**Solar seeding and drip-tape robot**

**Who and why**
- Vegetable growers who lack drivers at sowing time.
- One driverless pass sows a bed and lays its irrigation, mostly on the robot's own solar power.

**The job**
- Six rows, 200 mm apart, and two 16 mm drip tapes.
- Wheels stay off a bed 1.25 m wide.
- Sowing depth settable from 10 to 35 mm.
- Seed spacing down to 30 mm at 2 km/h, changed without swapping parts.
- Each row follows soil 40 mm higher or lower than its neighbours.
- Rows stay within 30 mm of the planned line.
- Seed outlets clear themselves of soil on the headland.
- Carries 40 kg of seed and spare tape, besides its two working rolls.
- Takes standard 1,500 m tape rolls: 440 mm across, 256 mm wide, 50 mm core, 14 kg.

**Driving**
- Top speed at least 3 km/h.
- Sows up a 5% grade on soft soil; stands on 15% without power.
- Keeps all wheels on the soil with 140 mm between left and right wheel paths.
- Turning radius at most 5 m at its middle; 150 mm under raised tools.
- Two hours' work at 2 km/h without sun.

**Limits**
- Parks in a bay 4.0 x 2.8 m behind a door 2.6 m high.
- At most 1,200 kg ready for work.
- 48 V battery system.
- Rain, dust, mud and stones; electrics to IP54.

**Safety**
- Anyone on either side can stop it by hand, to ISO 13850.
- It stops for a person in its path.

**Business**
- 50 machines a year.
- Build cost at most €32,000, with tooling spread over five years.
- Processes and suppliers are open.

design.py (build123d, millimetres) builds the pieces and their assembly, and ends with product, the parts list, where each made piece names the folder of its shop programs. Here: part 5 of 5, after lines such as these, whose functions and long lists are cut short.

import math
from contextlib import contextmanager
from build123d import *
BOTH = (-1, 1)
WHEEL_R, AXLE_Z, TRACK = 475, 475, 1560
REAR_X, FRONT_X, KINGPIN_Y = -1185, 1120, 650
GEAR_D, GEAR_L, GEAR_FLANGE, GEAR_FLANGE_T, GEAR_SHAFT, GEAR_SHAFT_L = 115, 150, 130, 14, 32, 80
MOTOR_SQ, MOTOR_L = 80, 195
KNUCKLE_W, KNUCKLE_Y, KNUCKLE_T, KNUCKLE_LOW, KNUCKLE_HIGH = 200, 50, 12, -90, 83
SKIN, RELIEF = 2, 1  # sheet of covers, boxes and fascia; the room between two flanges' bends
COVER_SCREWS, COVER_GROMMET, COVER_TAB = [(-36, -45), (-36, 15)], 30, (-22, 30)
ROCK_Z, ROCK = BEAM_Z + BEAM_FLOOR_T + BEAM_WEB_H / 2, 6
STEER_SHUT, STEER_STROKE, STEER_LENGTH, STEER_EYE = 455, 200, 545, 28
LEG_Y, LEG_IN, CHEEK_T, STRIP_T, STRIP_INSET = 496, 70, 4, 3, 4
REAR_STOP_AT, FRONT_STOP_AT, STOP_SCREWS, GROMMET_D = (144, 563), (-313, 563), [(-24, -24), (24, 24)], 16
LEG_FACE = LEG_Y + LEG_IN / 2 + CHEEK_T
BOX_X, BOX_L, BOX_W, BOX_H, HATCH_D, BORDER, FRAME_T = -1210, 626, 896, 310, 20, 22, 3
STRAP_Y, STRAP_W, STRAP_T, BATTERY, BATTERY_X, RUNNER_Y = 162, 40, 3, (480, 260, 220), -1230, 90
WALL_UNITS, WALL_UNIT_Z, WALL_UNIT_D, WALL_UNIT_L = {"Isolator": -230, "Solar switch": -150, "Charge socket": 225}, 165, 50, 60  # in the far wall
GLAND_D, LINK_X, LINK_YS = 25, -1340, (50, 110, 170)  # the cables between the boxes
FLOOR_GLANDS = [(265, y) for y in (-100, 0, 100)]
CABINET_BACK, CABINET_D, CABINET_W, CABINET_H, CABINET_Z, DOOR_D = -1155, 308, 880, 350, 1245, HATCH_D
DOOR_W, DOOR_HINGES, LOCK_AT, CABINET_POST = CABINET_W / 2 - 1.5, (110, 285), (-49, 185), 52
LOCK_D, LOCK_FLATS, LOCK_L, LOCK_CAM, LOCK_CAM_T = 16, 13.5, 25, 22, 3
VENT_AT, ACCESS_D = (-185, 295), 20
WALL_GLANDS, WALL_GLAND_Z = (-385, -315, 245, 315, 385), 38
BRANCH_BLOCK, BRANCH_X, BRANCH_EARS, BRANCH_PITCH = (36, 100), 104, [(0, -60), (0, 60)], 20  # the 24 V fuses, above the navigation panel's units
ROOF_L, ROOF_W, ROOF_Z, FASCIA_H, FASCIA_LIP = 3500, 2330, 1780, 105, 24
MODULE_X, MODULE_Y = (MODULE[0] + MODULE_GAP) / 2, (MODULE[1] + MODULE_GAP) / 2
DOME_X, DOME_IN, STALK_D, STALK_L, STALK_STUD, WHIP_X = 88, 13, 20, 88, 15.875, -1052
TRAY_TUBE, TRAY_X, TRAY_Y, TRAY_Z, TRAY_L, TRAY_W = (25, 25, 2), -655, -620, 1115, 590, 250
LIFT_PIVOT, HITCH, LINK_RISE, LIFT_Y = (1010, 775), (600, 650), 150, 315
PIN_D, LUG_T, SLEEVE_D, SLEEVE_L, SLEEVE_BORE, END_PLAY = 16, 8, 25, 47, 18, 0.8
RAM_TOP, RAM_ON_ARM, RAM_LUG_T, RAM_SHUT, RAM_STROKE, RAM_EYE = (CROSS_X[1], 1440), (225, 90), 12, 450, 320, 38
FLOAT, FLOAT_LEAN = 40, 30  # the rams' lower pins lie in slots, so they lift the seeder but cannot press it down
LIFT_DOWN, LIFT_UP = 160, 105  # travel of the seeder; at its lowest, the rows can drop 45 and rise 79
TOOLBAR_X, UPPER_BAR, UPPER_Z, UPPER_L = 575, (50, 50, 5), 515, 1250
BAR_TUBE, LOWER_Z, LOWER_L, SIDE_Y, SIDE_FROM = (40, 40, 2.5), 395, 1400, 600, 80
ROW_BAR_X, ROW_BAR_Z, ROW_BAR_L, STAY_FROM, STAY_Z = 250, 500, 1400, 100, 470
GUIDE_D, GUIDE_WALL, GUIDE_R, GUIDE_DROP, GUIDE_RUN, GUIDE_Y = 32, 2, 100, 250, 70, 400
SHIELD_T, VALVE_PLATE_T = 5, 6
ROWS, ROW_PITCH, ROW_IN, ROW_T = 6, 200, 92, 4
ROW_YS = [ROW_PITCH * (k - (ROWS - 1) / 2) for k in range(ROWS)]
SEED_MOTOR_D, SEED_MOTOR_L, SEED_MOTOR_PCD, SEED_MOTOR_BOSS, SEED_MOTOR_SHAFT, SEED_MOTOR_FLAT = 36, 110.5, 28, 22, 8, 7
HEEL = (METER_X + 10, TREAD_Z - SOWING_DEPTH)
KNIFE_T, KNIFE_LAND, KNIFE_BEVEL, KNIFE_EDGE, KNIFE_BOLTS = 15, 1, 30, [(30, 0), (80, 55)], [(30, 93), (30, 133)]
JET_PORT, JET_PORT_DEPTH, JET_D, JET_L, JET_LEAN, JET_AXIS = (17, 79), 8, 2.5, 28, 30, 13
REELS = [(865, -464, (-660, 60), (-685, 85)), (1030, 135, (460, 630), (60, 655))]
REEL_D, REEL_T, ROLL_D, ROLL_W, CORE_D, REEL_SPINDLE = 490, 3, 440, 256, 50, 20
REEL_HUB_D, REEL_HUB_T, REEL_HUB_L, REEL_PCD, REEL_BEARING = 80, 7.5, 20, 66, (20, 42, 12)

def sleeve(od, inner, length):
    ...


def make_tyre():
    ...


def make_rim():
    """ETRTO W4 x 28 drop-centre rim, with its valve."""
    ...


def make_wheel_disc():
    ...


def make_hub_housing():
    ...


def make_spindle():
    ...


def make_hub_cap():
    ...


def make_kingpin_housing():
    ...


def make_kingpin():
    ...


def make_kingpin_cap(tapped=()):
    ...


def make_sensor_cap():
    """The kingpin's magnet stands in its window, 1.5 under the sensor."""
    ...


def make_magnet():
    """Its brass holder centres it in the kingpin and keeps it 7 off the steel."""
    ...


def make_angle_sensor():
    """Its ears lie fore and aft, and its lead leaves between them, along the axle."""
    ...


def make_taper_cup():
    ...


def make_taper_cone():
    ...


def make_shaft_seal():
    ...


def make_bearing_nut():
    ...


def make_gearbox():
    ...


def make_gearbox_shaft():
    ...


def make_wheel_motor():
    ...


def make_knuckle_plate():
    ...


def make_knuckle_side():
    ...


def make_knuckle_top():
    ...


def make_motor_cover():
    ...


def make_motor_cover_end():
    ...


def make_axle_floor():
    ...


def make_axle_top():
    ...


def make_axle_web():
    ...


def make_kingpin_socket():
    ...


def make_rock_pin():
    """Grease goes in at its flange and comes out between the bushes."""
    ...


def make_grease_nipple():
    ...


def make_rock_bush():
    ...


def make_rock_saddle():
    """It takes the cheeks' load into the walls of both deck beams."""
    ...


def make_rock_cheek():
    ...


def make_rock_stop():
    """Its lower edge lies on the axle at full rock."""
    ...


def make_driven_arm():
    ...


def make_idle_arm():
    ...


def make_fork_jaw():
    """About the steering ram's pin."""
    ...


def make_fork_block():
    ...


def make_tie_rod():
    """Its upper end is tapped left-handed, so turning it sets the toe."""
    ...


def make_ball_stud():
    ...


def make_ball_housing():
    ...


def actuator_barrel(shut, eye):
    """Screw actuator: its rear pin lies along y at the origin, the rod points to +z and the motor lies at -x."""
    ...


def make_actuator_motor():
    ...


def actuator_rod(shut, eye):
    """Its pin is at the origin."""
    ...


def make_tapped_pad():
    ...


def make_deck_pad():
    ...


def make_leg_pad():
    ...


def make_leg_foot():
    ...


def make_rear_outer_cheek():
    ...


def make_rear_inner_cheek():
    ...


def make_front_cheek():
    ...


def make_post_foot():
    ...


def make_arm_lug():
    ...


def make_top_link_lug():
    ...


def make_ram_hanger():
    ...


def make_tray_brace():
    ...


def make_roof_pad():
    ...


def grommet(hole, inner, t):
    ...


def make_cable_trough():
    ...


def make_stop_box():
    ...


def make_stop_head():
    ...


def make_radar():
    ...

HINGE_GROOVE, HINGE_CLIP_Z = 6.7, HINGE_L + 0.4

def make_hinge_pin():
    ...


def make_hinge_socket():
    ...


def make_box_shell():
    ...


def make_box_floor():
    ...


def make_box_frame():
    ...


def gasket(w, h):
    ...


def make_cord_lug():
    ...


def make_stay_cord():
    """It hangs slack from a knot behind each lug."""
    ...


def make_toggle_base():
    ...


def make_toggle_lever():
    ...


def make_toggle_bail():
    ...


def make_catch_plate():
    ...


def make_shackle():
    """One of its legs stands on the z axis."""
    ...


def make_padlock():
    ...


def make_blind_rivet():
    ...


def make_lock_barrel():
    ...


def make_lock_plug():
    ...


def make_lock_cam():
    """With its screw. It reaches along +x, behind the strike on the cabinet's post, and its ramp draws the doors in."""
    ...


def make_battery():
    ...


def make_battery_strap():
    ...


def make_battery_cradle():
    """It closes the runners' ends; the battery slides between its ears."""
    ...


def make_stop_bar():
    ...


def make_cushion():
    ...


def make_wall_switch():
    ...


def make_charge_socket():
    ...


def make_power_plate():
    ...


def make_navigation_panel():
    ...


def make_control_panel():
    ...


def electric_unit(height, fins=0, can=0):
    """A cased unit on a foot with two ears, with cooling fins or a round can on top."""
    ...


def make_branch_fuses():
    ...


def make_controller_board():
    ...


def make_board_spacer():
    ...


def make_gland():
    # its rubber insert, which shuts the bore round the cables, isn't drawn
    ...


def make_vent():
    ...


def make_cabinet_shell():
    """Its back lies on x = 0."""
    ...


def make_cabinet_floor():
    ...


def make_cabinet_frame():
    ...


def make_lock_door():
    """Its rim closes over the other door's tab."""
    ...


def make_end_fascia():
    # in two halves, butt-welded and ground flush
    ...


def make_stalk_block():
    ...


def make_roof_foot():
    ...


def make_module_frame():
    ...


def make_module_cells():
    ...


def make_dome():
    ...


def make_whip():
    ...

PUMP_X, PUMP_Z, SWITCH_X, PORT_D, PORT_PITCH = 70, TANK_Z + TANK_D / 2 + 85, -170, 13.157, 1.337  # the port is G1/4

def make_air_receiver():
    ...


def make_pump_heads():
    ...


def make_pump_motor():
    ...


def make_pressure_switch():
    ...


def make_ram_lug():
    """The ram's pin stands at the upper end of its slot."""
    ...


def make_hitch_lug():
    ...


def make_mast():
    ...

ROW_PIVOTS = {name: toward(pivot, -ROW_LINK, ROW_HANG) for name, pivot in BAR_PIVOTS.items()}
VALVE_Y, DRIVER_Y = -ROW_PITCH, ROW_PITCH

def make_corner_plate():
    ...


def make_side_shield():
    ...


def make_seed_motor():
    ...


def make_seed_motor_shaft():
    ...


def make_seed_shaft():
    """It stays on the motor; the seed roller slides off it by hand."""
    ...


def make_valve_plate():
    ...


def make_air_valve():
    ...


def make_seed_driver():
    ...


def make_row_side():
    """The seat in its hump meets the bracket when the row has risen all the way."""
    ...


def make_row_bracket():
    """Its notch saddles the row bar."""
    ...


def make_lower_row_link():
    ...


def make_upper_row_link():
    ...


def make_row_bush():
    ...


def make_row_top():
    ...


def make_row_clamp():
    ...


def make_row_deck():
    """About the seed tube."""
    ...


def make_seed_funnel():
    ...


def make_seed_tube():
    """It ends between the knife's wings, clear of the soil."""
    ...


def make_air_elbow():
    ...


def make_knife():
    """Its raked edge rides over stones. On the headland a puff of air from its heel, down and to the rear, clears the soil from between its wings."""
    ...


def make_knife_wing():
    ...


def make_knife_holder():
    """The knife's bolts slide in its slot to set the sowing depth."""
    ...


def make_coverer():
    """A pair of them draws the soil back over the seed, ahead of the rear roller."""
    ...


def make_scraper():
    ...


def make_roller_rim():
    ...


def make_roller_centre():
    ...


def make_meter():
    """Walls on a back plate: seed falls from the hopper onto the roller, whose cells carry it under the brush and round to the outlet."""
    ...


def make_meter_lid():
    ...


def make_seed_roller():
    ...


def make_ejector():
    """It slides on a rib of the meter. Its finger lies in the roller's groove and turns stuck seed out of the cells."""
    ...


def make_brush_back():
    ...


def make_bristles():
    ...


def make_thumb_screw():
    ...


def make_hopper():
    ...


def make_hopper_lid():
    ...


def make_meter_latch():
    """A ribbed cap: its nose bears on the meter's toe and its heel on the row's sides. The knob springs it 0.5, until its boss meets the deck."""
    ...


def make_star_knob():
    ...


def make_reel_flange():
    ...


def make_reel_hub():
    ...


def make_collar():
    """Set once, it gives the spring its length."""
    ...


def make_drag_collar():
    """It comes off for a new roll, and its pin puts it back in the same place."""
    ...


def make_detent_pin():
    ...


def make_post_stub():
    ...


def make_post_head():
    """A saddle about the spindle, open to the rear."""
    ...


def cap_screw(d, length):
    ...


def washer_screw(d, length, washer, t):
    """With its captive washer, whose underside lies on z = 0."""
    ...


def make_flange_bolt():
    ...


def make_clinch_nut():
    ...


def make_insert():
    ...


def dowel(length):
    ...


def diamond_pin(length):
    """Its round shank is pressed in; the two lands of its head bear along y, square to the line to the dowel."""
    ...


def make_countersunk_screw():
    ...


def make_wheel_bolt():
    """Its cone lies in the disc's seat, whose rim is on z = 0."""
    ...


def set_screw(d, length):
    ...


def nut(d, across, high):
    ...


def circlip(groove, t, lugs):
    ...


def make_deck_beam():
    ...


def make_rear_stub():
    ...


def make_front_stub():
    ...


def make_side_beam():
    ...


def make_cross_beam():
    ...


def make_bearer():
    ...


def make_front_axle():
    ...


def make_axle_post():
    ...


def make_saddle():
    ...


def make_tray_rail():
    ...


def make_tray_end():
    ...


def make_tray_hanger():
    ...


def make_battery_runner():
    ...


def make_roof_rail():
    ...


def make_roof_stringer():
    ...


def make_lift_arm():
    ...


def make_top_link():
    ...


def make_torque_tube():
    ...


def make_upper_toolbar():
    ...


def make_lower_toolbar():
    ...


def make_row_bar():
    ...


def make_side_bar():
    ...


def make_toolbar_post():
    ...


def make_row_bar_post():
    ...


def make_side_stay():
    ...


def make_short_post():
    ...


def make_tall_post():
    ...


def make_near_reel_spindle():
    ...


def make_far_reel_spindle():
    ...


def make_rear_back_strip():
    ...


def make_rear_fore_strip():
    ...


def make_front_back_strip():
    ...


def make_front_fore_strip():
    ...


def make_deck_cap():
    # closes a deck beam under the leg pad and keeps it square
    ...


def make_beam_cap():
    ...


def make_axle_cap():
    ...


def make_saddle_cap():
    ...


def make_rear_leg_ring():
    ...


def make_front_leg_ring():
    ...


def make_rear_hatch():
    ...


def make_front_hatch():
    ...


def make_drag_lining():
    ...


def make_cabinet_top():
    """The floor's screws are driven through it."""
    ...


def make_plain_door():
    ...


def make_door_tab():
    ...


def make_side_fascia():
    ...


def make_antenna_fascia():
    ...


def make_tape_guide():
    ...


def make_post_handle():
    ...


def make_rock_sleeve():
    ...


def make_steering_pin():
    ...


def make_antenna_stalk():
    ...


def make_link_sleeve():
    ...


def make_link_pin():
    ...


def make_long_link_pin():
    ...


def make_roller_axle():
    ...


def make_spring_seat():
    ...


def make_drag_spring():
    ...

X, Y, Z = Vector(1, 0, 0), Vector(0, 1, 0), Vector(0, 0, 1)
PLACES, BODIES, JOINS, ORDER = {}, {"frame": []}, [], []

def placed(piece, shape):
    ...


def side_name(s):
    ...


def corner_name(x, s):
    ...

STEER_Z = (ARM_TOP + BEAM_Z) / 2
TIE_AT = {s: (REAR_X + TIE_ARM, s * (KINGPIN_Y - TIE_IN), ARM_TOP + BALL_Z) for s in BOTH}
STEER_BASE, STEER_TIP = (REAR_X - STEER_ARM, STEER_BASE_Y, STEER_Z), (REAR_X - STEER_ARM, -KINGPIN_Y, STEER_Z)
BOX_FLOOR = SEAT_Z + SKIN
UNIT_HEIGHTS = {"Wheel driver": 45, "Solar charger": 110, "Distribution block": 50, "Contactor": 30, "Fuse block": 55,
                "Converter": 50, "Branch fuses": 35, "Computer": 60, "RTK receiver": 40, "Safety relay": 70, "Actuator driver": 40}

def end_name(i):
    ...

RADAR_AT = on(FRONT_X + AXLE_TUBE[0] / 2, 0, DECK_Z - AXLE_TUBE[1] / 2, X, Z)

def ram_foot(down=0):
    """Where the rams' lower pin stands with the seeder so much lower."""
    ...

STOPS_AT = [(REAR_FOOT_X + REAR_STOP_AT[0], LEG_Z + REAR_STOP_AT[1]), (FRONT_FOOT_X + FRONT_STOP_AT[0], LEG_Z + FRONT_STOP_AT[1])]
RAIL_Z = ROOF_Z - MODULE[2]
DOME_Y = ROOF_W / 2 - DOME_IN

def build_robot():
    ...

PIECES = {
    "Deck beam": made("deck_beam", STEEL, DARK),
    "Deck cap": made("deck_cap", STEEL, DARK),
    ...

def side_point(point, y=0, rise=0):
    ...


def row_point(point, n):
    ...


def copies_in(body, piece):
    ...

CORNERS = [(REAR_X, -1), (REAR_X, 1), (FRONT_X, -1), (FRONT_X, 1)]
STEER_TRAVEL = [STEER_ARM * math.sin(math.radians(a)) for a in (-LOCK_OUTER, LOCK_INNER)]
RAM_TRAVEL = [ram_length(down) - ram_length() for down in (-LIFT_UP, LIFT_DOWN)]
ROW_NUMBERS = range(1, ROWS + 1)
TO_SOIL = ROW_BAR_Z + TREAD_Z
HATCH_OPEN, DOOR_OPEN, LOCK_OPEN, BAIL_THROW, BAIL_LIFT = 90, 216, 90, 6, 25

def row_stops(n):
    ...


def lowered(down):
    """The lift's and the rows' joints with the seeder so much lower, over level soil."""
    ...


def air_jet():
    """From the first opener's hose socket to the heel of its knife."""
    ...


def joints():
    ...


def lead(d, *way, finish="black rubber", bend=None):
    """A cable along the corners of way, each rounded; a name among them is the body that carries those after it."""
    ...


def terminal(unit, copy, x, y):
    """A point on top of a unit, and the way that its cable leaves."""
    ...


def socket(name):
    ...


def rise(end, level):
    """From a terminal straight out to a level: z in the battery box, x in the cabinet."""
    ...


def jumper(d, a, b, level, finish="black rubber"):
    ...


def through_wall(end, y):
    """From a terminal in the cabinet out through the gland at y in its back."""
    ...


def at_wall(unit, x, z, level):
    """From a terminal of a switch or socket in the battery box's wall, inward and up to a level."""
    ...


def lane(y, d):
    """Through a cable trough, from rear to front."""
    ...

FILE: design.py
def battery_box_cables():
    over, low, red = 1120, 975, "#b5281e rubber"
    post = {s: (Vector(BATTERY_X - 200, 80 * s, BOX_FLOOR + TRAY_TUBE[1] + BATTERY[2] + 14), Z) for s in BOTH}
    block_at = lambda x, y: terminal("Distribution block", 1, x, y)
    fuse_at = lambda x, y: terminal("Fuse block", 1, x, y)
    contactor_at = lambda x, y: terminal("Contactor", 1, x, y)

    def from_wall(d, unit, x, z, end, level=over, finish="black rubber"):
        return lead(d, *at_wall(unit, x, z, level), *rise(end, level)[::-1], finish=finish)

    found = [jumper(9, post[-1], fuse_at(65, -20), over + 12, red), jumper(9, post[1], fuse_at(65, 20), over + 12),
             from_wall(9, "Isolator", -12, 12, fuse_at(35, -20), finish=red), from_wall(9, "Isolator", 12, 12, fuse_at(35, 20)),
             from_wall(9, "Isolator", -12, -12, contactor_at(65, 20), over - 10, red), from_wall(9, "Isolator", 12, -12, block_at(-65, 20), over - 30),
             jumper(9, contactor_at(35, -20), block_at(-40, -25), over, red), jumper(9, contactor_at(35, 20), block_at(40, 25), over, red),
             jumper(12, terminal("Solar charger", 1, 65, 25), fuse_at(-20, 20), over), from_wall(12, "Charge socket", 0, 5, fuse_at(-50, -20)),
             from_wall(12, "Solar switch", 0, -12, terminal("Solar charger", 1, 35, -25), over - 40)]
    found += [jumper(10, block_at(-65 + 35 * k, 0), terminal("Wheel driver", k + 1, 30, 25), over - 18 if k < 2 else low) for k in range(4)]
    found += [jumper(5, terminal("Wheel driver", a, 45, 0), terminal("Wheel driver", b, 72, 5), over - 25, "grey rubber") for a, b in ((1, 2), (2, 3), (3, 4))]  # CAN and safe torque off
    gland_x = BOX_X + FLOOR_GLANDS[0][0]
    for s, rear, front in ((-1, 2, 1), (1, 3, 4)):
        knuckle, plug = f"{side_name(s)} knuckle", s * (KINGPIN_Y + KNUCKLE_Y - GEAR_L - MOTOR_L - 15)
        found.append(lead(14, *rise(terminal("Wheel driver", rear, 60, -22), over), (gland_x, 100 * s, over), (gland_x, 100 * s, 730), (-840, 110 * s, 640), (-840, 130 * s, 470),
                          "rear axle", (-1010, 130 * s, 420), knuckle, (REAR_X, 190 * s, AXLE_Z), (REAR_X, plug, AXLE_Z)))
        found.append(lead(14, *rise(terminal("Wheel driver", front, 60, -22), 1030), (gland_x, 340 * s, 1030), (gland_x, 340 * s, 1370), *lane(440 * s, 14),
                          (1030, 440 * s, 1130), (1030, 430 * s, 980), (930, 385 * s, 860), (930, 385 * s, 640), (980, 230 * s, 500), (FRONT_X, 230 * s, AXLE_Z), (FRONT_X, plug, AXLE_Z)))
        box_z = RAIL_Z + 10
        found.append(lead(6, (MODULE_X, s * MODULE_Y, box_z), (MODULE_X, s * MODULE_Y, 1665), (10 - MODULE_X, s * MODULE_Y, 1665), (10 - MODULE_X, s * MODULE_Y, box_z)))
        found.append(lead(9, (-10 - MODULE_X, s * MODULE_Y, box_z), (-10 - MODULE_X, s * MODULE_Y, 1712), (gland_x, 274 * s, 1712), (gland_x, 274 * s, over - 8),
                          *at_wall("Solar switch", 12 * s, 12, over - 8)[::-1]))
    switch = (TRAY_X + SWITCH_X, TRAY_Y + 30, TRAY_Z + PUMP_Z + 5)
    found.append(lead(7, *rise(block_at(65, -25), over), (gland_x, -266, over), (gland_x, -266, 1360), (switch[0], -330, switch[2]), switch))
    return found


def cabinet_cables():
    supply = lambda x, y: terminal("Converter", 1, x, y)
    level, over, gland_x = -1290, 1100, BOX_X + FLOOR_GLANDS[0][0]

    def down_link(end, y):
        p = end[0]
        return [p, (LINK_X, p.Y, p.Z), (LINK_X, y, 1330), (LINK_X, y, over)]

    found = [lead(10, *down_link(supply(30, -25), LINK_YS[0] + 3), *rise(terminal("Distribution block", 1, 20, -25), over)[::-1]),
             lead(6, *down_link(terminal("Safety relay", 1, 0, -20), LINK_YS[0] - 5), *rise(terminal("Wheel driver", 4, 62, 28), over)[::-1], finish="#f0c010 rubber"),
             lead(6, *down_link(terminal("Safety relay", 1, -40, 20), LINK_YS[1] - 4), *rise(terminal("Contactor", 1, 60, -10), over)[::-1]),
             lead(6, *down_link(socket("drive bus"), LINK_YS[1] + 4), *rise(terminal("Wheel driver", 4, 45, 0), over)[::-1], finish="grey rubber"),
             lead(7, *down_link(terminal("Actuator driver", 1, 25, 30), LINK_YS[2] - 4), (gland_x, -4, over), (gland_x, -4, 728), (-1010, -140, 728), (-1400, -165, 728),
                  "steering barrel", (-1400, -165, STEER_Z + 31)),
             lead(5, *down_link(socket("angle"), LINK_YS[2] + 4), (gland_x, 4, over), (gland_x, 4, 738), (-1010, -110, 738), "rear axle", (REAR_X, -200, 720), (REAR_X, 16 - KINGPIN_Y, 720))]
    inlet, *ways = [terminal("Branch fuses", 1, 0, BRANCH_PITCH * k) for k in range(-2, 3)]
    users = [socket("supply"), terminal("Safety relay", 1, 60, 20), terminal("Computer", 1, 30, -25), terminal("RTK receiver", 1, 30, -25)]
    found += [jumper(10, supply(50, 0), inlet, level), jumper(10, supply(50, 20), terminal("Actuator driver", 1, 70, 30), level - 30)]
    found += [jumper(6, way, user, level - 20 * k) for k, (way, user) in enumerate(zip(ways, users), 1)]
    found += [jumper(5, a, b, level + 20, "grey rubber") for a, b in ((terminal("Computer", 1, 60, 20), terminal("RTK receiver", 1, 60, -25)), (terminal("Computer", 1, 60, -25), socket("computer bus")),
                                                                     (terminal("Actuator driver", 1, 50, -30), terminal("Computer", 1, 45, 0)), (terminal("Safety relay", 1, 20, 20), socket("stop")),
                                                                     (terminal("Safety relay", 1, 40, -20), terminal("Actuator driver", 1, 70, -30)))]
    for k, s in enumerate(BOTH):
        plug, entry = Vector(DOME_X + 30, s * (DOME_Y + 30), ROOF_Z + STALK_L - 8), lane(415 * s, 5)[0]
        found.append(lead(5, *through_wall(terminal("RTK receiver", 1, -30 * k, 25), 385 + 4 * s), (-1020, 395 * s, 1350), entry, (plug.X, *entry[1:]), (plug.X, 420 * s, 1597.5),
                          (plug.X, 600 * s, 1597.5), (plug.X, plug.Y, 1650), plug))
        found.append(lead(7, *through_wall(terminal("Actuator driver", 1, 25 + 20 * k, 0), -315 + 4 * s), (-1010, 330 * s, 1350), *lane(404 * s, 7), (710, LIFT_Y * s, 1480),
                          "ram barrels", (710, LIFT_Y * s, 1403.5)))
    found.append(lead(5, *through_wall(terminal("RTK receiver", 1, -60, 25), 319), (-1010, 300, 1440), (-1010, -400, 1520), (-1010, -420, 1597.5), (-1010, -600, 1597.5), (-920, -1180, 1650),
                      (-920, -1180, ROOF_Z + 25), (WHIP_X + 22, -DOME_Y, ROOF_Z + 23)))
    (rear_x, stop_z), (front_x, _) = STOPS_AT
    at_stop = lambda x, s: [(x, s * LEG_FACE, stop_z), (x, s * 415, stop_z)]
    for s in BOTH:
        found.append(lead(5, *through_wall(terminal("Safety relay", 1, -60, 15 * s), -385 + 4 * s), (-1030, 370 * s, 1350), *at_stop(rear_x - 3, s)[::-1]))
        found.append(lead(5, *at_stop(rear_x + 3, s), *lane(425 * s, 5), *at_stop(front_x - 3, s)[::-1]))
    found.append(lead(5, *at_stop(front_x + 3, -1), (840, -380, 1470), (840, 380, 1470), *at_stop(front_x + 3, 1)[::-1]))
    radar = RADAR_AT.position + Vector(VALVE_PLATE_T + 13, 58, 0)
    found.append(lead(6, *through_wall(terminal("Safety relay", 1, -20, -20), WALL_GLANDS[2] + 5), (-1000, 290, 1325), *lane(374, 6), (1030, 405, 1110), (radar.X, 405, 880),
                      (radar.X, 405, radar.Z), radar))
    return found


def seeder_lines():
    down_arm = lambda y: [(700, math.copysign(385, y), 1450), (880, math.copysign(385, y), 1435), (900, y, 1050), (950, y, 890), "lift arms", (720, y, 800), "seeder", (600, y, 700)]
    valve_z, inlet = ROW_BAR_Z + BAR_TUBE[1] + VALVE_PLATE_T + 13, DRIVER_Y + 30
    regulator = (TRAY_X + SWITCH_X + 55, TRAY_Y + 18, TRAY_Z + PUMP_Z - 10)
    found = [lead(10, regulator, (regulator[0], -385, regulator[2]), (-200, -385, 1440), *down_arm(VALVE_Y - 25), (500, VALVE_Y - 25, valve_z + 20), (380, VALVE_Y - 25, valve_z), (ROW_BAR_X + 27, VALVE_Y - 25, valve_z)),
             lead(5, *through_wall(socket("valve"), 311), (-1000, 280, 1330), (-960, -340, 1425), *lane(-378, 5), *down_arm(VALVE_Y), (500, VALVE_Y, valve_z + 28), (ROW_BAR_X + 13, VALVE_Y, valve_z + 28)),
             lead(9, *through_wall(terminal("Actuator driver", 1, 65, 0), WALL_GLANDS[2] - 3), (-1000, 300, 1340), *lane(388, 9),
                  *down_arm(inlet), (500, inlet, valve_z + 20), (380, inlet, valve_z), (ROW_BAR_X + 42, inlet, valve_z))]
    pump = lambda x, y, z: (TRAY_X + x, TRAY_Y + y, TRAY_Z + PUMP_Z + z)
    found += [lead(7, pump(SWITCH_X, -30, 35), pump(SWITCH_X, -85, 35), pump(PUMP_X, -85, 60), pump(PUMP_X, -25, 60)),
              lead(8, pump(PUMP_X - 126, -25, 70), pump(-82, -25, 70), pump(-82, -25, -88))]
    port_x, port_z = ROW_BAR_X + HEEL[0] + JET_PORT[0] + 6, ROW_BAR_Z + HEEL[1] + JET_PORT[1]
    for n, row in enumerate(ROW_YS, 1):  # each hose and motor lead has a slack loop for its row's rise
        outlet, side, y = 14 * (n - 3.5), row - 70, row - KNIFE_T / 2 - JET_AXIS
        found.append(lead(6, "seeder", (ROW_BAR_X - 23, VALVE_Y + outlet, valve_z), (175, VALVE_Y + outlet, valve_z), (130, side, 575), (-20, side, 575),
                          f"row {n}", (45, side, 400), (45, side, 240), f"opener {n}", (45, y, port_z), (port_x, y, port_z)))
        plug = (PLACES["Seed motor"][n - 1] * Pos(0, 9.7, -SEED_MOTOR_L - 2.5)).position
        found.append(lead(5, "seeder", (ROW_BAR_X - 38, DRIVER_Y + outlet, valve_z), (160, DRIVER_Y + outlet, valve_z), (115, plug.Y, 595), (plug.X, plug.Y, 595),
                          f"row {n}", (plug.X, plug.Y, plug.Z + 60), plug))
    guide_x, guide_top = TOOLBAR_X - GUIDE_D / 2, UPPER_Z + UPPER_BAR[1]
    for s, reel in zip(BOTH, REELS):  # the drip tapes
        run = guide_top - GUIDE_DROP - GUIDE_R
        found.append(lead(3, "seeder", (ROW_BAR_X + ROLL_D / 2 - 10, s * (GUIDE_Y - 30), reel[0] + 68), (guide_x, s * GUIDE_Y, guide_top + 130), (guide_x, s * GUIDE_Y, run), (0, s * GUIDE_Y, run), bend=GUIDE_R))
    return found


# Rails and what they feed:
#   solar, 62 V 26 A: two strings of two modules, through the solar switch, into the buck-boost charger
#   48 V on the battery's side of the isolator, at the fuse block: battery 100 Ah (150 A fuse), charger (40 A), charging socket (32 A); no load hangs here
#   48 V behind the isolator and the contactor, at the distribution block: four wheel drivers (20 A, 40 A peak each), compressor (11 A)
#   48 V behind the isolator but ahead of the contactor (25 A fuse): converter
#   24 V 40 A from the converter, on 4 mm2 leads: actuator driver and branch fuses
#   24 V behind the branch fuses (3 A each): controller board, safety relay with its radar, computer, RTK receiver
#   5 V 0.5 A on the controller board: CAN transceiver and steering angle sensor
# Each wheel driver reaches its motor, Hall sensors, encoder and brake by one 14 mm hybrid cable; all drivers share one CAN bus.
# The actuator driver runs the steering ram (12 A) and both lift rams (6 A, with their potentiometers); its fourth channel and CAN
# go by one cable to the seed driver, which runs each row's motor (1 A, with its encoder) by a lead that unplugs at the meter.
# The board switches the air valve, for 0.3 s on each headland. The four stop stations lie in series, on two channels, into the safety
# relay, and so do the radar's outputs. The relay opens both safe-torque-off channels of every wheel driver and the actuator driver's
# enable, and drops the contactor, whose mirror contact must close before it can be reset; the spring brakes then close.
# Ties hold the cables in their troughs, down the front legs and along the lift arms; they aren't drawn
def cables():
    return battery_box_cables() + cabinet_cables() + seeder_lines()


if __name__ == "__main__":
    build_robot()
    assembly = Compound(children=[
        *placed("Deck beam", make_deck_beam()),  # Deck beam
        *placed("Deck cap", make_deck_cap()),  # Deck cap
        *placed("Rear stub", make_rear_stub()),  # Rear stub
        *placed("Front stub", make_front_stub()),  # Front stub
        *placed("Tapped pad", make_tapped_pad()),  # Tapped pad
        *placed("Deck pad", make_deck_pad()),  # Deck pad
        *placed("Rock saddle", make_rock_saddle()),  # Rock saddle
        *placed("Rock cheek", make_rock_cheek()),  # Rock cheek
        *placed("Cable trough", make_cable_trough()),  # Cable trough
        *placed("Rock stop", make_rock_stop()),  # Rock stop
        *placed("Leg pad", make_leg_pad()),  # Leg pad
        *placed("Axle web", make_axle_web()),  # Axle web
        *placed("Rock sleeve", make_rock_sleeve()),  # Rock sleeve
        *placed("Axle top", make_axle_top()),  # Axle top
        *placed("Kingpin socket", make_kingpin_socket()),  # Kingpin socket
        *placed("Fork block", make_fork_block()),  # Fork block
        *placed("Fork jaw", make_fork_jaw()),  # Fork jaw
        *placed("Knuckle plate", make_knuckle_plate()),  # Knuckle plate
        *placed("Knuckle side", make_knuckle_side()),  # Knuckle side
        *placed("Knuckle top", make_knuckle_top()),  # Knuckle top
        *placed("Motor cover", make_motor_cover()),  # Motor cover
        *placed("Motor cover end", make_motor_cover_end()),  # Motor cover end
        *placed("Tie rod", make_tie_rod()),  # Tie rod
        *placed("Side beam", make_side_beam()),  # Side beam
        *placed("Beam cap", make_beam_cap()),  # Beam cap
        *placed("Rear inner cheek", make_rear_inner_cheek()),  # Rear inner cheek
        *placed("Rear outer cheek", make_rear_outer_cheek()),  # Rear outer cheek
        *placed("Rear back strip", make_rear_back_strip()),  # Rear back strip
        *placed("Rear fore strip", make_rear_fore_strip()),  # Rear fore strip
        *placed("Front cheek", make_front_cheek()),  # Front cheek
        *placed("Front back strip", make_front_back_strip()),  # Front back strip
        *placed("Front fore strip", make_front_fore_strip()),  # Front fore strip
        *placed("Leg foot", make_leg_foot()),  # Leg foot
        *placed("Rear leg ring", make_rear_leg_ring()),  # Rear leg ring
        *placed("Front leg ring", make_front_leg_ring()),  # Front leg ring
        *placed("Roof pad", make_roof_pad()),  # Roof pad
        *placed("Cross beam", make_cross_beam()),  # Cross beam
        *placed("Bearer", make_bearer()),  # Bearer
        *placed("Ram hanger", make_ram_hanger()),  # Ram hanger
        *placed("Tray end", make_tray_end()),  # Tray end
        *placed("Tray rail", make_tray_rail()),  # Tray rail
        *placed("Tray hanger", make_tray_hanger()),  # Tray hanger
        *placed("Tray brace", make_tray_brace()),  # Tray brace
        *placed("Front axle", make_front_axle()),  # Front axle
        *placed("Axle cap", make_axle_cap()),  # Axle cap
        *placed("Axle post", make_axle_post()),  # Axle post
        *placed("Post foot", make_post_foot()),  # Post foot
        *placed("Arm lug", make_arm_lug()),  # Arm lug
        *placed("Saddle", make_saddle()),  # Saddle
        *placed("Saddle cap", make_saddle_cap()),  # Saddle cap
        *placed("Top link lug", make_top_link_lug()),  # Top link lug
        *placed("Radar plate", make_valve_plate()),  # Radar plate
        *placed("Torque tube", make_torque_tube()),  # Torque tube
        *placed("Lift arm", make_lift_arm()),  # Lift arm
        *placed("Top link", make_top_link()),  # Top link
        *placed("Link sleeve", make_link_sleeve()),  # Link sleeve
        *placed("Ram lug", make_ram_lug()),  # Ram lug
        *placed("Lower toolbar", make_lower_toolbar()),  # Lower toolbar
        *placed("Toolbar post", make_toolbar_post()),  # Toolbar post
        *placed("Upper toolbar", make_upper_toolbar()),  # Upper toolbar
        *placed("Side bar", make_side_bar()),  # Side bar
        *placed("Corner plate", make_corner_plate()),  # Corner plate
        *placed("Row bar post", make_row_bar_post()),  # Row bar post
        *placed("Mast", make_mast()),  # Mast
        *placed("Hitch lug", make_hitch_lug()),  # Hitch lug
        *placed("Battery strap", make_battery_strap()),  # Battery strap
        *placed("Axle floor", make_axle_floor()),  # Axle floor
        *placed("Driven arm", make_driven_arm()),  # Driven arm
        *placed("Idle arm", make_idle_arm()),  # Idle arm
        *placed("Row side", make_row_side()),  # Row side
        *placed("Side shield", make_side_shield()),  # Side shield
        *placed("Side stay", make_side_stay()),  # Side stay
        *placed("Tape guide", make_tape_guide()),  # Tape guide
        *placed("Row bar", make_row_bar()),  # Row bar
        *placed("Valve plate", make_valve_plate()),  # Valve plate
        *placed("Post stub", make_post_stub()),  # Post stub
        *placed("Row clamp", make_row_clamp()),  # Row clamp
        *placed("Box floor", make_box_floor()),  # Box floor
        *placed("Battery runner", make_battery_runner()),  # Battery runner
        *placed("Battery cradle", make_battery_cradle()),  # Battery cradle
        *placed("Stop bar", make_stop_bar()),  # Stop bar
        *placed("Box shell", make_box_shell()),  # Box shell
        *placed("Box frame", make_box_frame()),  # Box frame
        *placed("Rear hatch", make_rear_hatch()),  # Rear hatch
        *placed("Front hatch", make_front_hatch()),  # Front hatch
        *placed("Cord lug", make_cord_lug()),  # Cord lug
        *placed("Stalk block", make_stalk_block()),  # Stalk block
        *placed("Cabinet shell", make_cabinet_shell()),  # Cabinet shell
        *placed("Cabinet floor", make_cabinet_floor()),  # Cabinet floor
        *placed("Cabinet top", make_cabinet_top()),  # Cabinet top
        *placed("Cabinet frame", make_cabinet_frame()),  # Cabinet frame
        *placed("Plain door", make_plain_door()),  # Plain door
        *placed("Lock door", make_lock_door()),  # Lock door
        *placed("Door tab", make_door_tab()),  # Door tab
        *placed("Roof stringer", make_roof_stringer()),  # Roof stringer
        *placed("Roof rail", make_roof_rail()),  # Roof rail
        *placed("Roof foot", make_roof_foot()),  # Roof foot
        *placed("Side fascia", make_side_fascia()),  # Side fascia
        *placed("Antenna fascia", make_antenna_fascia()),  # Antenna fascia
        *placed("End fascia", make_end_fascia()),  # End fascia
        *placed("Row top", make_row_top()),  # Row top
        *placed("Row bracket", make_row_bracket()),  # Row bracket
        *placed("Lower row link", make_lower_row_link()),  # Lower row link
        *placed("Upper row link", make_upper_row_link()),  # Upper row link
        *placed("Row deck", make_row_deck()),  # Row deck
        *placed("Seed funnel", make_seed_funnel()),  # Seed funnel
        *placed("Seed tube", make_seed_tube()),  # Seed tube
        *placed("Scraper", make_scraper()),  # Scraper
        *placed("Coverer", make_coverer()),  # Coverer
        *placed("Knife holder", make_knife_holder()),  # Knife holder
        *placed("Knife", make_knife()),  # Knife
        *placed("Knife wing", make_knife_wing()),  # Knife wing
        *placed("Short post", make_short_post()),  # Short post
        *placed("Tall post", make_tall_post()),  # Tall post
        *placed("Post head", make_post_head()),  # Post head
        *placed("Post handle", make_post_handle()),  # Post handle
        *placed("Near reel spindle", make_near_reel_spindle()),  # Near reel spindle
        *placed("Far reel spindle", make_far_reel_spindle()),  # Far reel spindle
        *placed("Collar", make_collar()),  # Collar
        *placed("Drag collar", make_drag_collar()),  # Drag collar
        *placed("Wheel disc", make_wheel_disc()),  # Wheel disc
        *placed("Hub housing", make_hub_housing()),  # Hub housing
        *placed("Kingpin housing", make_kingpin_housing()),  # Kingpin housing
        *placed("Spindle", make_spindle()),  # Spindle
        *placed("Kingpin", make_kingpin()),  # Kingpin
        *placed("Rock pin", make_rock_pin()),  # Rock pin
        *placed("Link pin", make_link_pin()),  # Link pin
        *placed("Long link pin", make_long_link_pin()),  # Long link pin
        *placed("Steering pin", make_steering_pin()),  # Steering pin
        *placed("Roller axle", make_roller_axle()),  # Roller axle
        *placed("Hub cap", make_hub_cap()),  # Hub cap
        *placed("Spring seat", make_spring_seat()),  # Spring seat
        *placed("Seed shaft", make_seed_shaft()),  # Seed shaft
        *placed("Ejector", make_ejector()),  # Ejector
        *placed("Antenna stalk", make_antenna_stalk()),  # Antenna stalk
        *placed("Drag spring", make_drag_spring()),  # Drag spring
        *placed("Kingpin cap", make_kingpin_cap()),  # Kingpin cap
        *placed("Sensor cap", make_sensor_cap()),  # Sensor cap
        *placed("Power plate", make_power_plate()),  # Power plate

        *placed("Navigation panel", make_navigation_panel()),  # Navigation panel
        *placed("Control panel", make_control_panel()),  # Control panel
        *placed("Reel flange", make_reel_flange()),  # Reel flange
        *placed("Reel hub", make_reel_hub()),  # Reel hub
        *placed("Drag lining", make_drag_lining()),  # Drag lining
        *placed("Seed roller", make_seed_roller()),  # Seed roller
        *placed("Meter", make_meter()),  # Meter
        *placed("Meter lid", make_meter_lid()),  # Meter lid
        *placed("Meter latch", make_meter_latch()),  # Meter latch
        *placed("Hopper", make_hopper()),  # Hopper
        *placed("Hopper lid", make_hopper_lid()),  # Hopper lid
        *placed("Controller board", make_controller_board()),  # Controller board
        *placed("Tyre", make_tyre()),  # Tyre
        *placed("Rim", make_rim()),  # Rim
        *placed("Taper cup", make_taper_cup()),  # Taper cup
        *placed("Taper cone", make_taper_cone()),  # Taper cone
        *placed("Shaft seal", make_shaft_seal()),  # Shaft seal
        *placed("Bearing nut", make_bearing_nut()),  # Bearing nut
        *placed("Gearbox", make_gearbox()),  # Gearbox
        *placed("Gearbox shaft", make_gearbox_shaft()),  # Gearbox shaft
        *placed("Wheel motor", make_wheel_motor()),  # Wheel motor
        *placed("Magnet", make_magnet()),  # Magnet
        *placed("Angle sensor", make_angle_sensor()),  # Angle sensor
        *placed("Rock bush", make_rock_bush()),  # Rock bush
        *placed("Grease nipple", make_grease_nipple()),  # Grease nipple
        *placed("Ball housing", make_ball_housing()),  # Ball housing
        *placed("Ball stud", make_ball_stud()),  # Ball stud
        *placed("Jam nut", nut(12, 18, 6)),  # Jam nut
        *placed("Left-hand ball housing", make_ball_housing()),  # Left-hand ball housing
        *placed("Left-hand ball stud", make_ball_stud()),  # Left-hand ball stud
        *placed("Left-hand jam nut", nut(12, 18, 6)),  # Left-hand jam nut
        *placed("Steering actuator", actuator_barrel(STEER_SHUT, STEER_EYE)),  # Steering actuator
        *placed("Steering motor", make_actuator_motor()),  # Steering motor
        *placed("Steering rod", actuator_rod(STEER_SHUT, STEER_EYE)),  # Steering rod
        *placed("Lift actuator", actuator_barrel(RAM_SHUT, RAM_EYE)),  # Lift actuator
        *placed("Lift motor", make_actuator_motor()),  # Lift motor
        *placed("Lift rod", actuator_rod(RAM_SHUT, RAM_EYE)),  # Lift rod
        *placed("Gland", make_gland()),  # Gland
        *placed("Gland nut", nut(GLAND_D, 32, 6)),  # Gland nut
        *placed("Vent", make_vent()),  # Vent
        *placed("Wheel driver", electric_unit(UNIT_HEIGHTS["Wheel driver"], 7)),  # Wheel driver
        *placed("Solar charger", electric_unit(UNIT_HEIGHTS["Solar charger"], 7)),  # Solar charger
        *placed("Distribution block", electric_unit(UNIT_HEIGHTS["Distribution block"])),  # Distribution block
        *placed("Contactor", electric_unit(UNIT_HEIGHTS["Contactor"], can=45)),  # Contactor
        *placed("Fuse block", electric_unit(UNIT_HEIGHTS["Fuse block"])),  # Fuse block
        *placed("Isolator", make_wall_switch()),  # Isolator
        *placed("Solar switch", make_wall_switch()),  # Solar switch
        *placed("Charge socket", make_charge_socket()),  # Charge socket
        *placed("Wall nut", nut(WALL_UNIT_D, 60, 8)),  # Wall nut
        *placed("Converter", electric_unit(UNIT_HEIGHTS["Converter"], 7)),  # Converter
        *placed("Branch fuses", make_branch_fuses()),  # Branch fuses
        *placed("Computer", electric_unit(UNIT_HEIGHTS["Computer"], 9)),  # Computer
        *placed("RTK receiver", electric_unit(UNIT_HEIGHTS["RTK receiver"])),  # RTK receiver
        *placed("Safety relay", electric_unit(UNIT_HEIGHTS["Safety relay"])),  # Safety relay
        *placed("Actuator driver", electric_unit(UNIT_HEIGHTS["Actuator driver"], 7)),  # Actuator driver
        *placed("Seed driver", make_seed_driver()),  # Seed driver
        *placed("Radar", make_radar()),  # Radar
        *placed("Battery", make_battery()),  # Battery
        *placed("Toggle base", make_toggle_base()),  # Toggle base
        *placed("Toggle lever", make_toggle_lever()),  # Toggle lever
        *placed("Toggle bail", make_toggle_bail()),  # Toggle bail
        *placed("Catch plate", make_catch_plate()),  # Catch plate
        *placed("Padlock", make_padlock()),  # Padlock
        *placed("Shackle", make_shackle()),  # Shackle
        *placed("Blind rivet", make_blind_rivet()),  # Blind rivet
        *placed("Stay cord", make_stay_cord()),  # Stay cord
        *placed("Lock barrel", make_lock_barrel()),  # Lock barrel
        *placed("Lock plug", make_lock_plug()),  # Lock plug
        *placed("Lock cam", make_lock_cam()),  # Lock cam
        *placed("Lock nut", nut(LOCK_D, 19, 2.5)),  # Lock nut
        *placed("Hatch gasket", gasket(BOX_W, BOX_H)),  # Hatch gasket
        *placed("Door gasket", gasket(DOOR_W, CABINET_H)),  # Door gasket
        *placed("Cushion", make_cushion()),  # Cushion
        *placed("Weld nut", nut(8, 14, 6.5)),  # Weld nut
        *placed("Clinch nut", make_clinch_nut()),  # Clinch nut
        *placed("Air elbow", make_air_elbow()),  # Air elbow
        *placed("Circlip 7", circlip(HINGE_GROOVE, 0.8, 2)),  # Circlip 7
        *placed("Board spacer", make_board_spacer()),  # Board spacer
        *placed("Link bush", sleeve(SLEEVE_BORE, PIN_D, 40)),  # Link bush
        *placed("Row bush", make_row_bush()),  # Row bush
        *placed("Roller rim", make_roller_rim()),  # Roller rim
        *placed("Roller centre", make_roller_centre()),  # Roller centre
        *placed("Star knob", make_star_knob()),  # Star knob
        *placed("Seed motor", make_seed_motor()),  # Seed motor
        *placed("Seed motor shaft", make_seed_motor_shaft()),  # Seed motor shaft
        *placed("Brush back", make_brush_back()),  # Brush back
        *placed("Bristles", make_bristles()),  # Bristles
        *placed("Thumb screw", make_thumb_screw()),  # Thumb screw
        *placed("Insert", make_insert()),  # Insert
        *placed("Air valve", make_air_valve()),  # Air valve
        *placed("Tape roll", sleeve(ROLL_D, CORE_D, ROLL_W)),  # Tape roll
        *placed("Detent pin", make_detent_pin()),  # Detent pin
        *placed("Reel bearing outer", sleeve(REEL_BEARING[1], 26.7, REEL_BEARING[2])),  # Reel bearing outer
        *placed("Reel bearing inner", sleeve(26.6, REEL_BEARING[0], REEL_BEARING[2])),  # Reel bearing inner
        *placed("Air receiver", make_air_receiver()),  # Air receiver
        *placed("Pump heads", make_pump_heads()),  # Pump heads
        *placed("Pump motor", make_pump_motor()),  # Pump motor
        *placed("Pressure switch", make_pressure_switch()),  # Pressure switch
        *placed("Hinge pin", make_hinge_pin()),  # Hinge pin
        *placed("Hinge socket", make_hinge_socket()),  # Hinge socket
        *placed("Leg grommet", grommet(GROMMET_D, 12, CHEEK_T)),  # Leg grommet
        *placed("Cover grommet", grommet(COVER_GROMMET, 24, SKIN)),  # Cover grommet
        *placed("Blind grommet", grommet(ACCESS_D, 0, SKIN)),  # Blind grommet
        *placed("Stop box", make_stop_box()),  # Stop box
        *placed("Stop head", make_stop_head()),  # Stop head
        *placed("Module frame", make_module_frame()),  # Module frame
        *placed("Module cells", make_module_cells()),  # Module cells
        *placed("Dome", make_dome()),  # Dome
        *placed("Whip", make_whip()),  # Whip
        *placed("Countersunk screw", make_countersunk_screw()),  # Countersunk screw
        *placed("Wheel bolt", make_wheel_bolt()),  # Wheel bolt
        *placed("Screw M3x6", cap_screw(3, 6)),  # Screw M3x6
        *placed("Screw M3x8", cap_screw(3, 8)),  # Screw M3x8
        *placed("Screw M4x8", cap_screw(4, 8)),  # Screw M4x8
        *placed("Screw M4x10", cap_screw(4, 10)),  # Screw M4x10
        *placed("Screw M4x30", cap_screw(4, 30)),  # Screw M4x30
        *placed("Screw M5x8", cap_screw(5, 8)),  # Screw M5x8
        *placed("Screw M5x16", cap_screw(5, 16)),  # Screw M5x16
        *placed("Screw M6x10", cap_screw(6, 10)),  # Screw M6x10
        *placed("Screw M6x16", cap_screw(6, 16)),  # Screw M6x16
        *placed("Screw M8x12", cap_screw(8, 12)),  # Screw M8x12
        *placed("Screw M10x16", cap_screw(10, 16)),  # Screw M10x16
        *placed("Screw M10x20", cap_screw(10, 20)),  # Screw M10x20
        *placed("Screw M10x25", cap_screw(10, 25)),  # Screw M10x25
        *placed("Screw M10x35", cap_screw(10, 35)),  # Screw M10x35
        *placed("Screw M10x40", cap_screw(10, 40)),  # Screw M10x40
        *placed("Screw M10x65", cap_screw(10, 65)),  # Screw M10x65
        *placed("Screw M12x25", cap_screw(12, 25)),  # Screw M12x25
        *placed("Screw M12x40", cap_screw(12, 40)),  # Screw M12x40
        *placed("Washer screw M8x16", washer_screw(8, 16, 24, 2)),  # Washer screw M8x16
        *placed("Washer screw M10x20", washer_screw(10, 20, 30, 2.5)),  # Washer screw M10x20
        *placed("Flange bolt", make_flange_bolt()),  # Flange bolt
        *placed("Dowel 10x20", dowel(20)),  # Dowel 10x20
        *placed("Dowel 10x35", dowel(35)),  # Dowel 10x35
        *placed("Diamond pin 10x20", diamond_pin(20)),  # Diamond pin 10x20
        *placed("Diamond pin 10x35", diamond_pin(35)),  # Diamond pin 10x35
        *placed("Set screw M4x4", set_screw(4, 4)),  # Set screw M4x4
        *placed("Set screw M6x16", set_screw(6, 16)),  # Set screw M6x16
        *placed("Circlip 30", circlip(28.6, 1.5, 4)),  # Circlip 30
        *placed("Circlip 16", circlip(15.2, 1, 3)),  # Circlip 16
        *placed("Circlip 12", circlip(11.5, 1, 2.5)),  # Circlip 12
    ])

    product = {
        "name": "Solar-powered seeding and drip-tape robot",
        "yearly": 50,
        "pieces": PIECES,
        "bodies": BODIES,
        "joins": JOINS,
        "joints": joints(),
        "loops": [
            {"between": ["tie rod", "left knuckle"], "at": list(TIE_AT[1]), "axis": list(Z)},
            {"between": ["steering rod", "right knuckle"], "at": list(STEER_TIP), "axis": list(Z)},
            {"between": ["top link", "seeder"], "at": list(side_point(HITCH, rise=LINK_RISE)), "axis": list(Y)},
            {"between": ["ram rods", "float pins"], "at": list(side_point(ram_foot(), -LIFT_Y)), "axis": list(Y)},
            *[{"between": [f"upper link {n}", f"row {n}"], "at": row_point(ROW_PIVOTS["upper"], n), "axis": list(Y)} for n in ROW_NUMBERS],
        ],
        "stops": [{"joint": "rock", "at": ROCK, "between": ["Axle top-1", "Rock stop-1"]}, {"joint": "rock", "at": -ROCK, "between": ["Axle top-1", "Rock stop-2"]},
                  {"joint": "left door", "at": DOOR_OPEN, "between": ["Plain door-1", "Cabinet shell-1"]}, {"joint": "right door", "at": DOOR_OPEN, "between": ["Lock door-1", "Cabinet shell-1"]},
                  *[{"joint": "float", "at": end, "between": [copies_in("float pins", "Link pin")[0], "Ram lug-1"]} for end in (0, FLOAT)],
                  *[stop for n in ROW_NUMBERS for stop in row_stops(n)]],
        "bends": [*[[f"Hatch gasket-{k}", f"Box frame-{k}"] for k in (1, 2)], *[[f"Door gasket-{k}", "Cabinet frame-1"] for k in (1, 2)]],
        "slings": [[f"Stay cord-{k + 1}", "frame", f"{end_name(i)} hatch"] for k, i in enumerate(BOTH)],
        "drives": [
            # 2.4 N m through 140:1 at 80% gives 270 N m; 3000 rpm gives 128 degrees a second, 3.8 km/h
            *[{"joint": f"{corner_name(x, s)} wheel", "by": [f"Gearbox-{k + 1}", f"Gearbox shaft-{k + 1}"], "rated": 270, "peak": 540, "speed": 128, "brake": True} for k, (x, s) in enumerate(CORNERS)],
            # the rams have no brake of their own: their screws lock themselves
            {"joint": "steer", "by": ["Steering actuator-1", "Steering rod-1"], "rated": 4000, "peak": 5000, "speed": 30, "brake": True},
            {"joint": "lift", "by": ["Lift actuator-1", "Lift rod-1"], "rated": 8000, "peak": 10000, "speed": 12, "brake": True},
            *[{"joint": f"seed roller {n}", "by": [f"Seed motor-{n}", f"Seed motor shaft-{n}"], "rated": 3, "peak": 4, "speed": 360} for n in ROW_NUMBERS],
        ],
        "tools": [{"on": "Row bar-1", "at": [ROW_BAR_X, 0, ROW_BAR_Z], "payload_kg": 40}],  # seed and spare tape, on top of the seeder's own weight
        "rolls": {"along": list(X), "wheels": [[f"{corner_name(x, s)} wheel", f"Tyre-{k + 1}"] for k, (x, s) in enumerate(CORNERS)]},
        "digs": [copy for n in ROW_NUMBERS for body, piece in (("opener", "Knife"), ("opener", "Knife wing"), ("row", "Coverer")) for copy in copies_in(f"{body} {n}", piece)],
        "cables": cables(),
        "order": ORDER,
        "show": [
            {"move": lowered(TO_SOIL - 2), "seconds": 0.8},
            {"move": lowered(LIFT_DOWN - 2), "seconds": 0.5},
            {"move": {"roll": 1500, "near reel": 390, "far reel": 390, **{f"seed roller {n}": 510 for n in ROW_NUMBERS}, **{f"roller {k + 1}": 955 for k in range(2 * ROWS)}},
             "seconds": 2.5, "steady": True},
            {"move": lowered(TO_SOIL - 2), "seconds": 0.4},
            {"move": {"lift": round(RAM_TRAVEL[0] + 1), "float": 0}, "seconds": 1},
            {"move": {"steer": round(STEER_TRAVEL[1] - 1)}, "seconds": 1},
            {"move": {"steer": round(STEER_TRAVEL[0] + 1)}, "seconds": 1.2},
            {"move": {"steer": 0, "lift": 0, "float": 0}, "seconds": 0.8},
        ],
        "spec": {"size": [ROOF_L, None, None], "grams": 950000, "volts": 48, "ip": 54, "flows": [air_jet()]},
    }
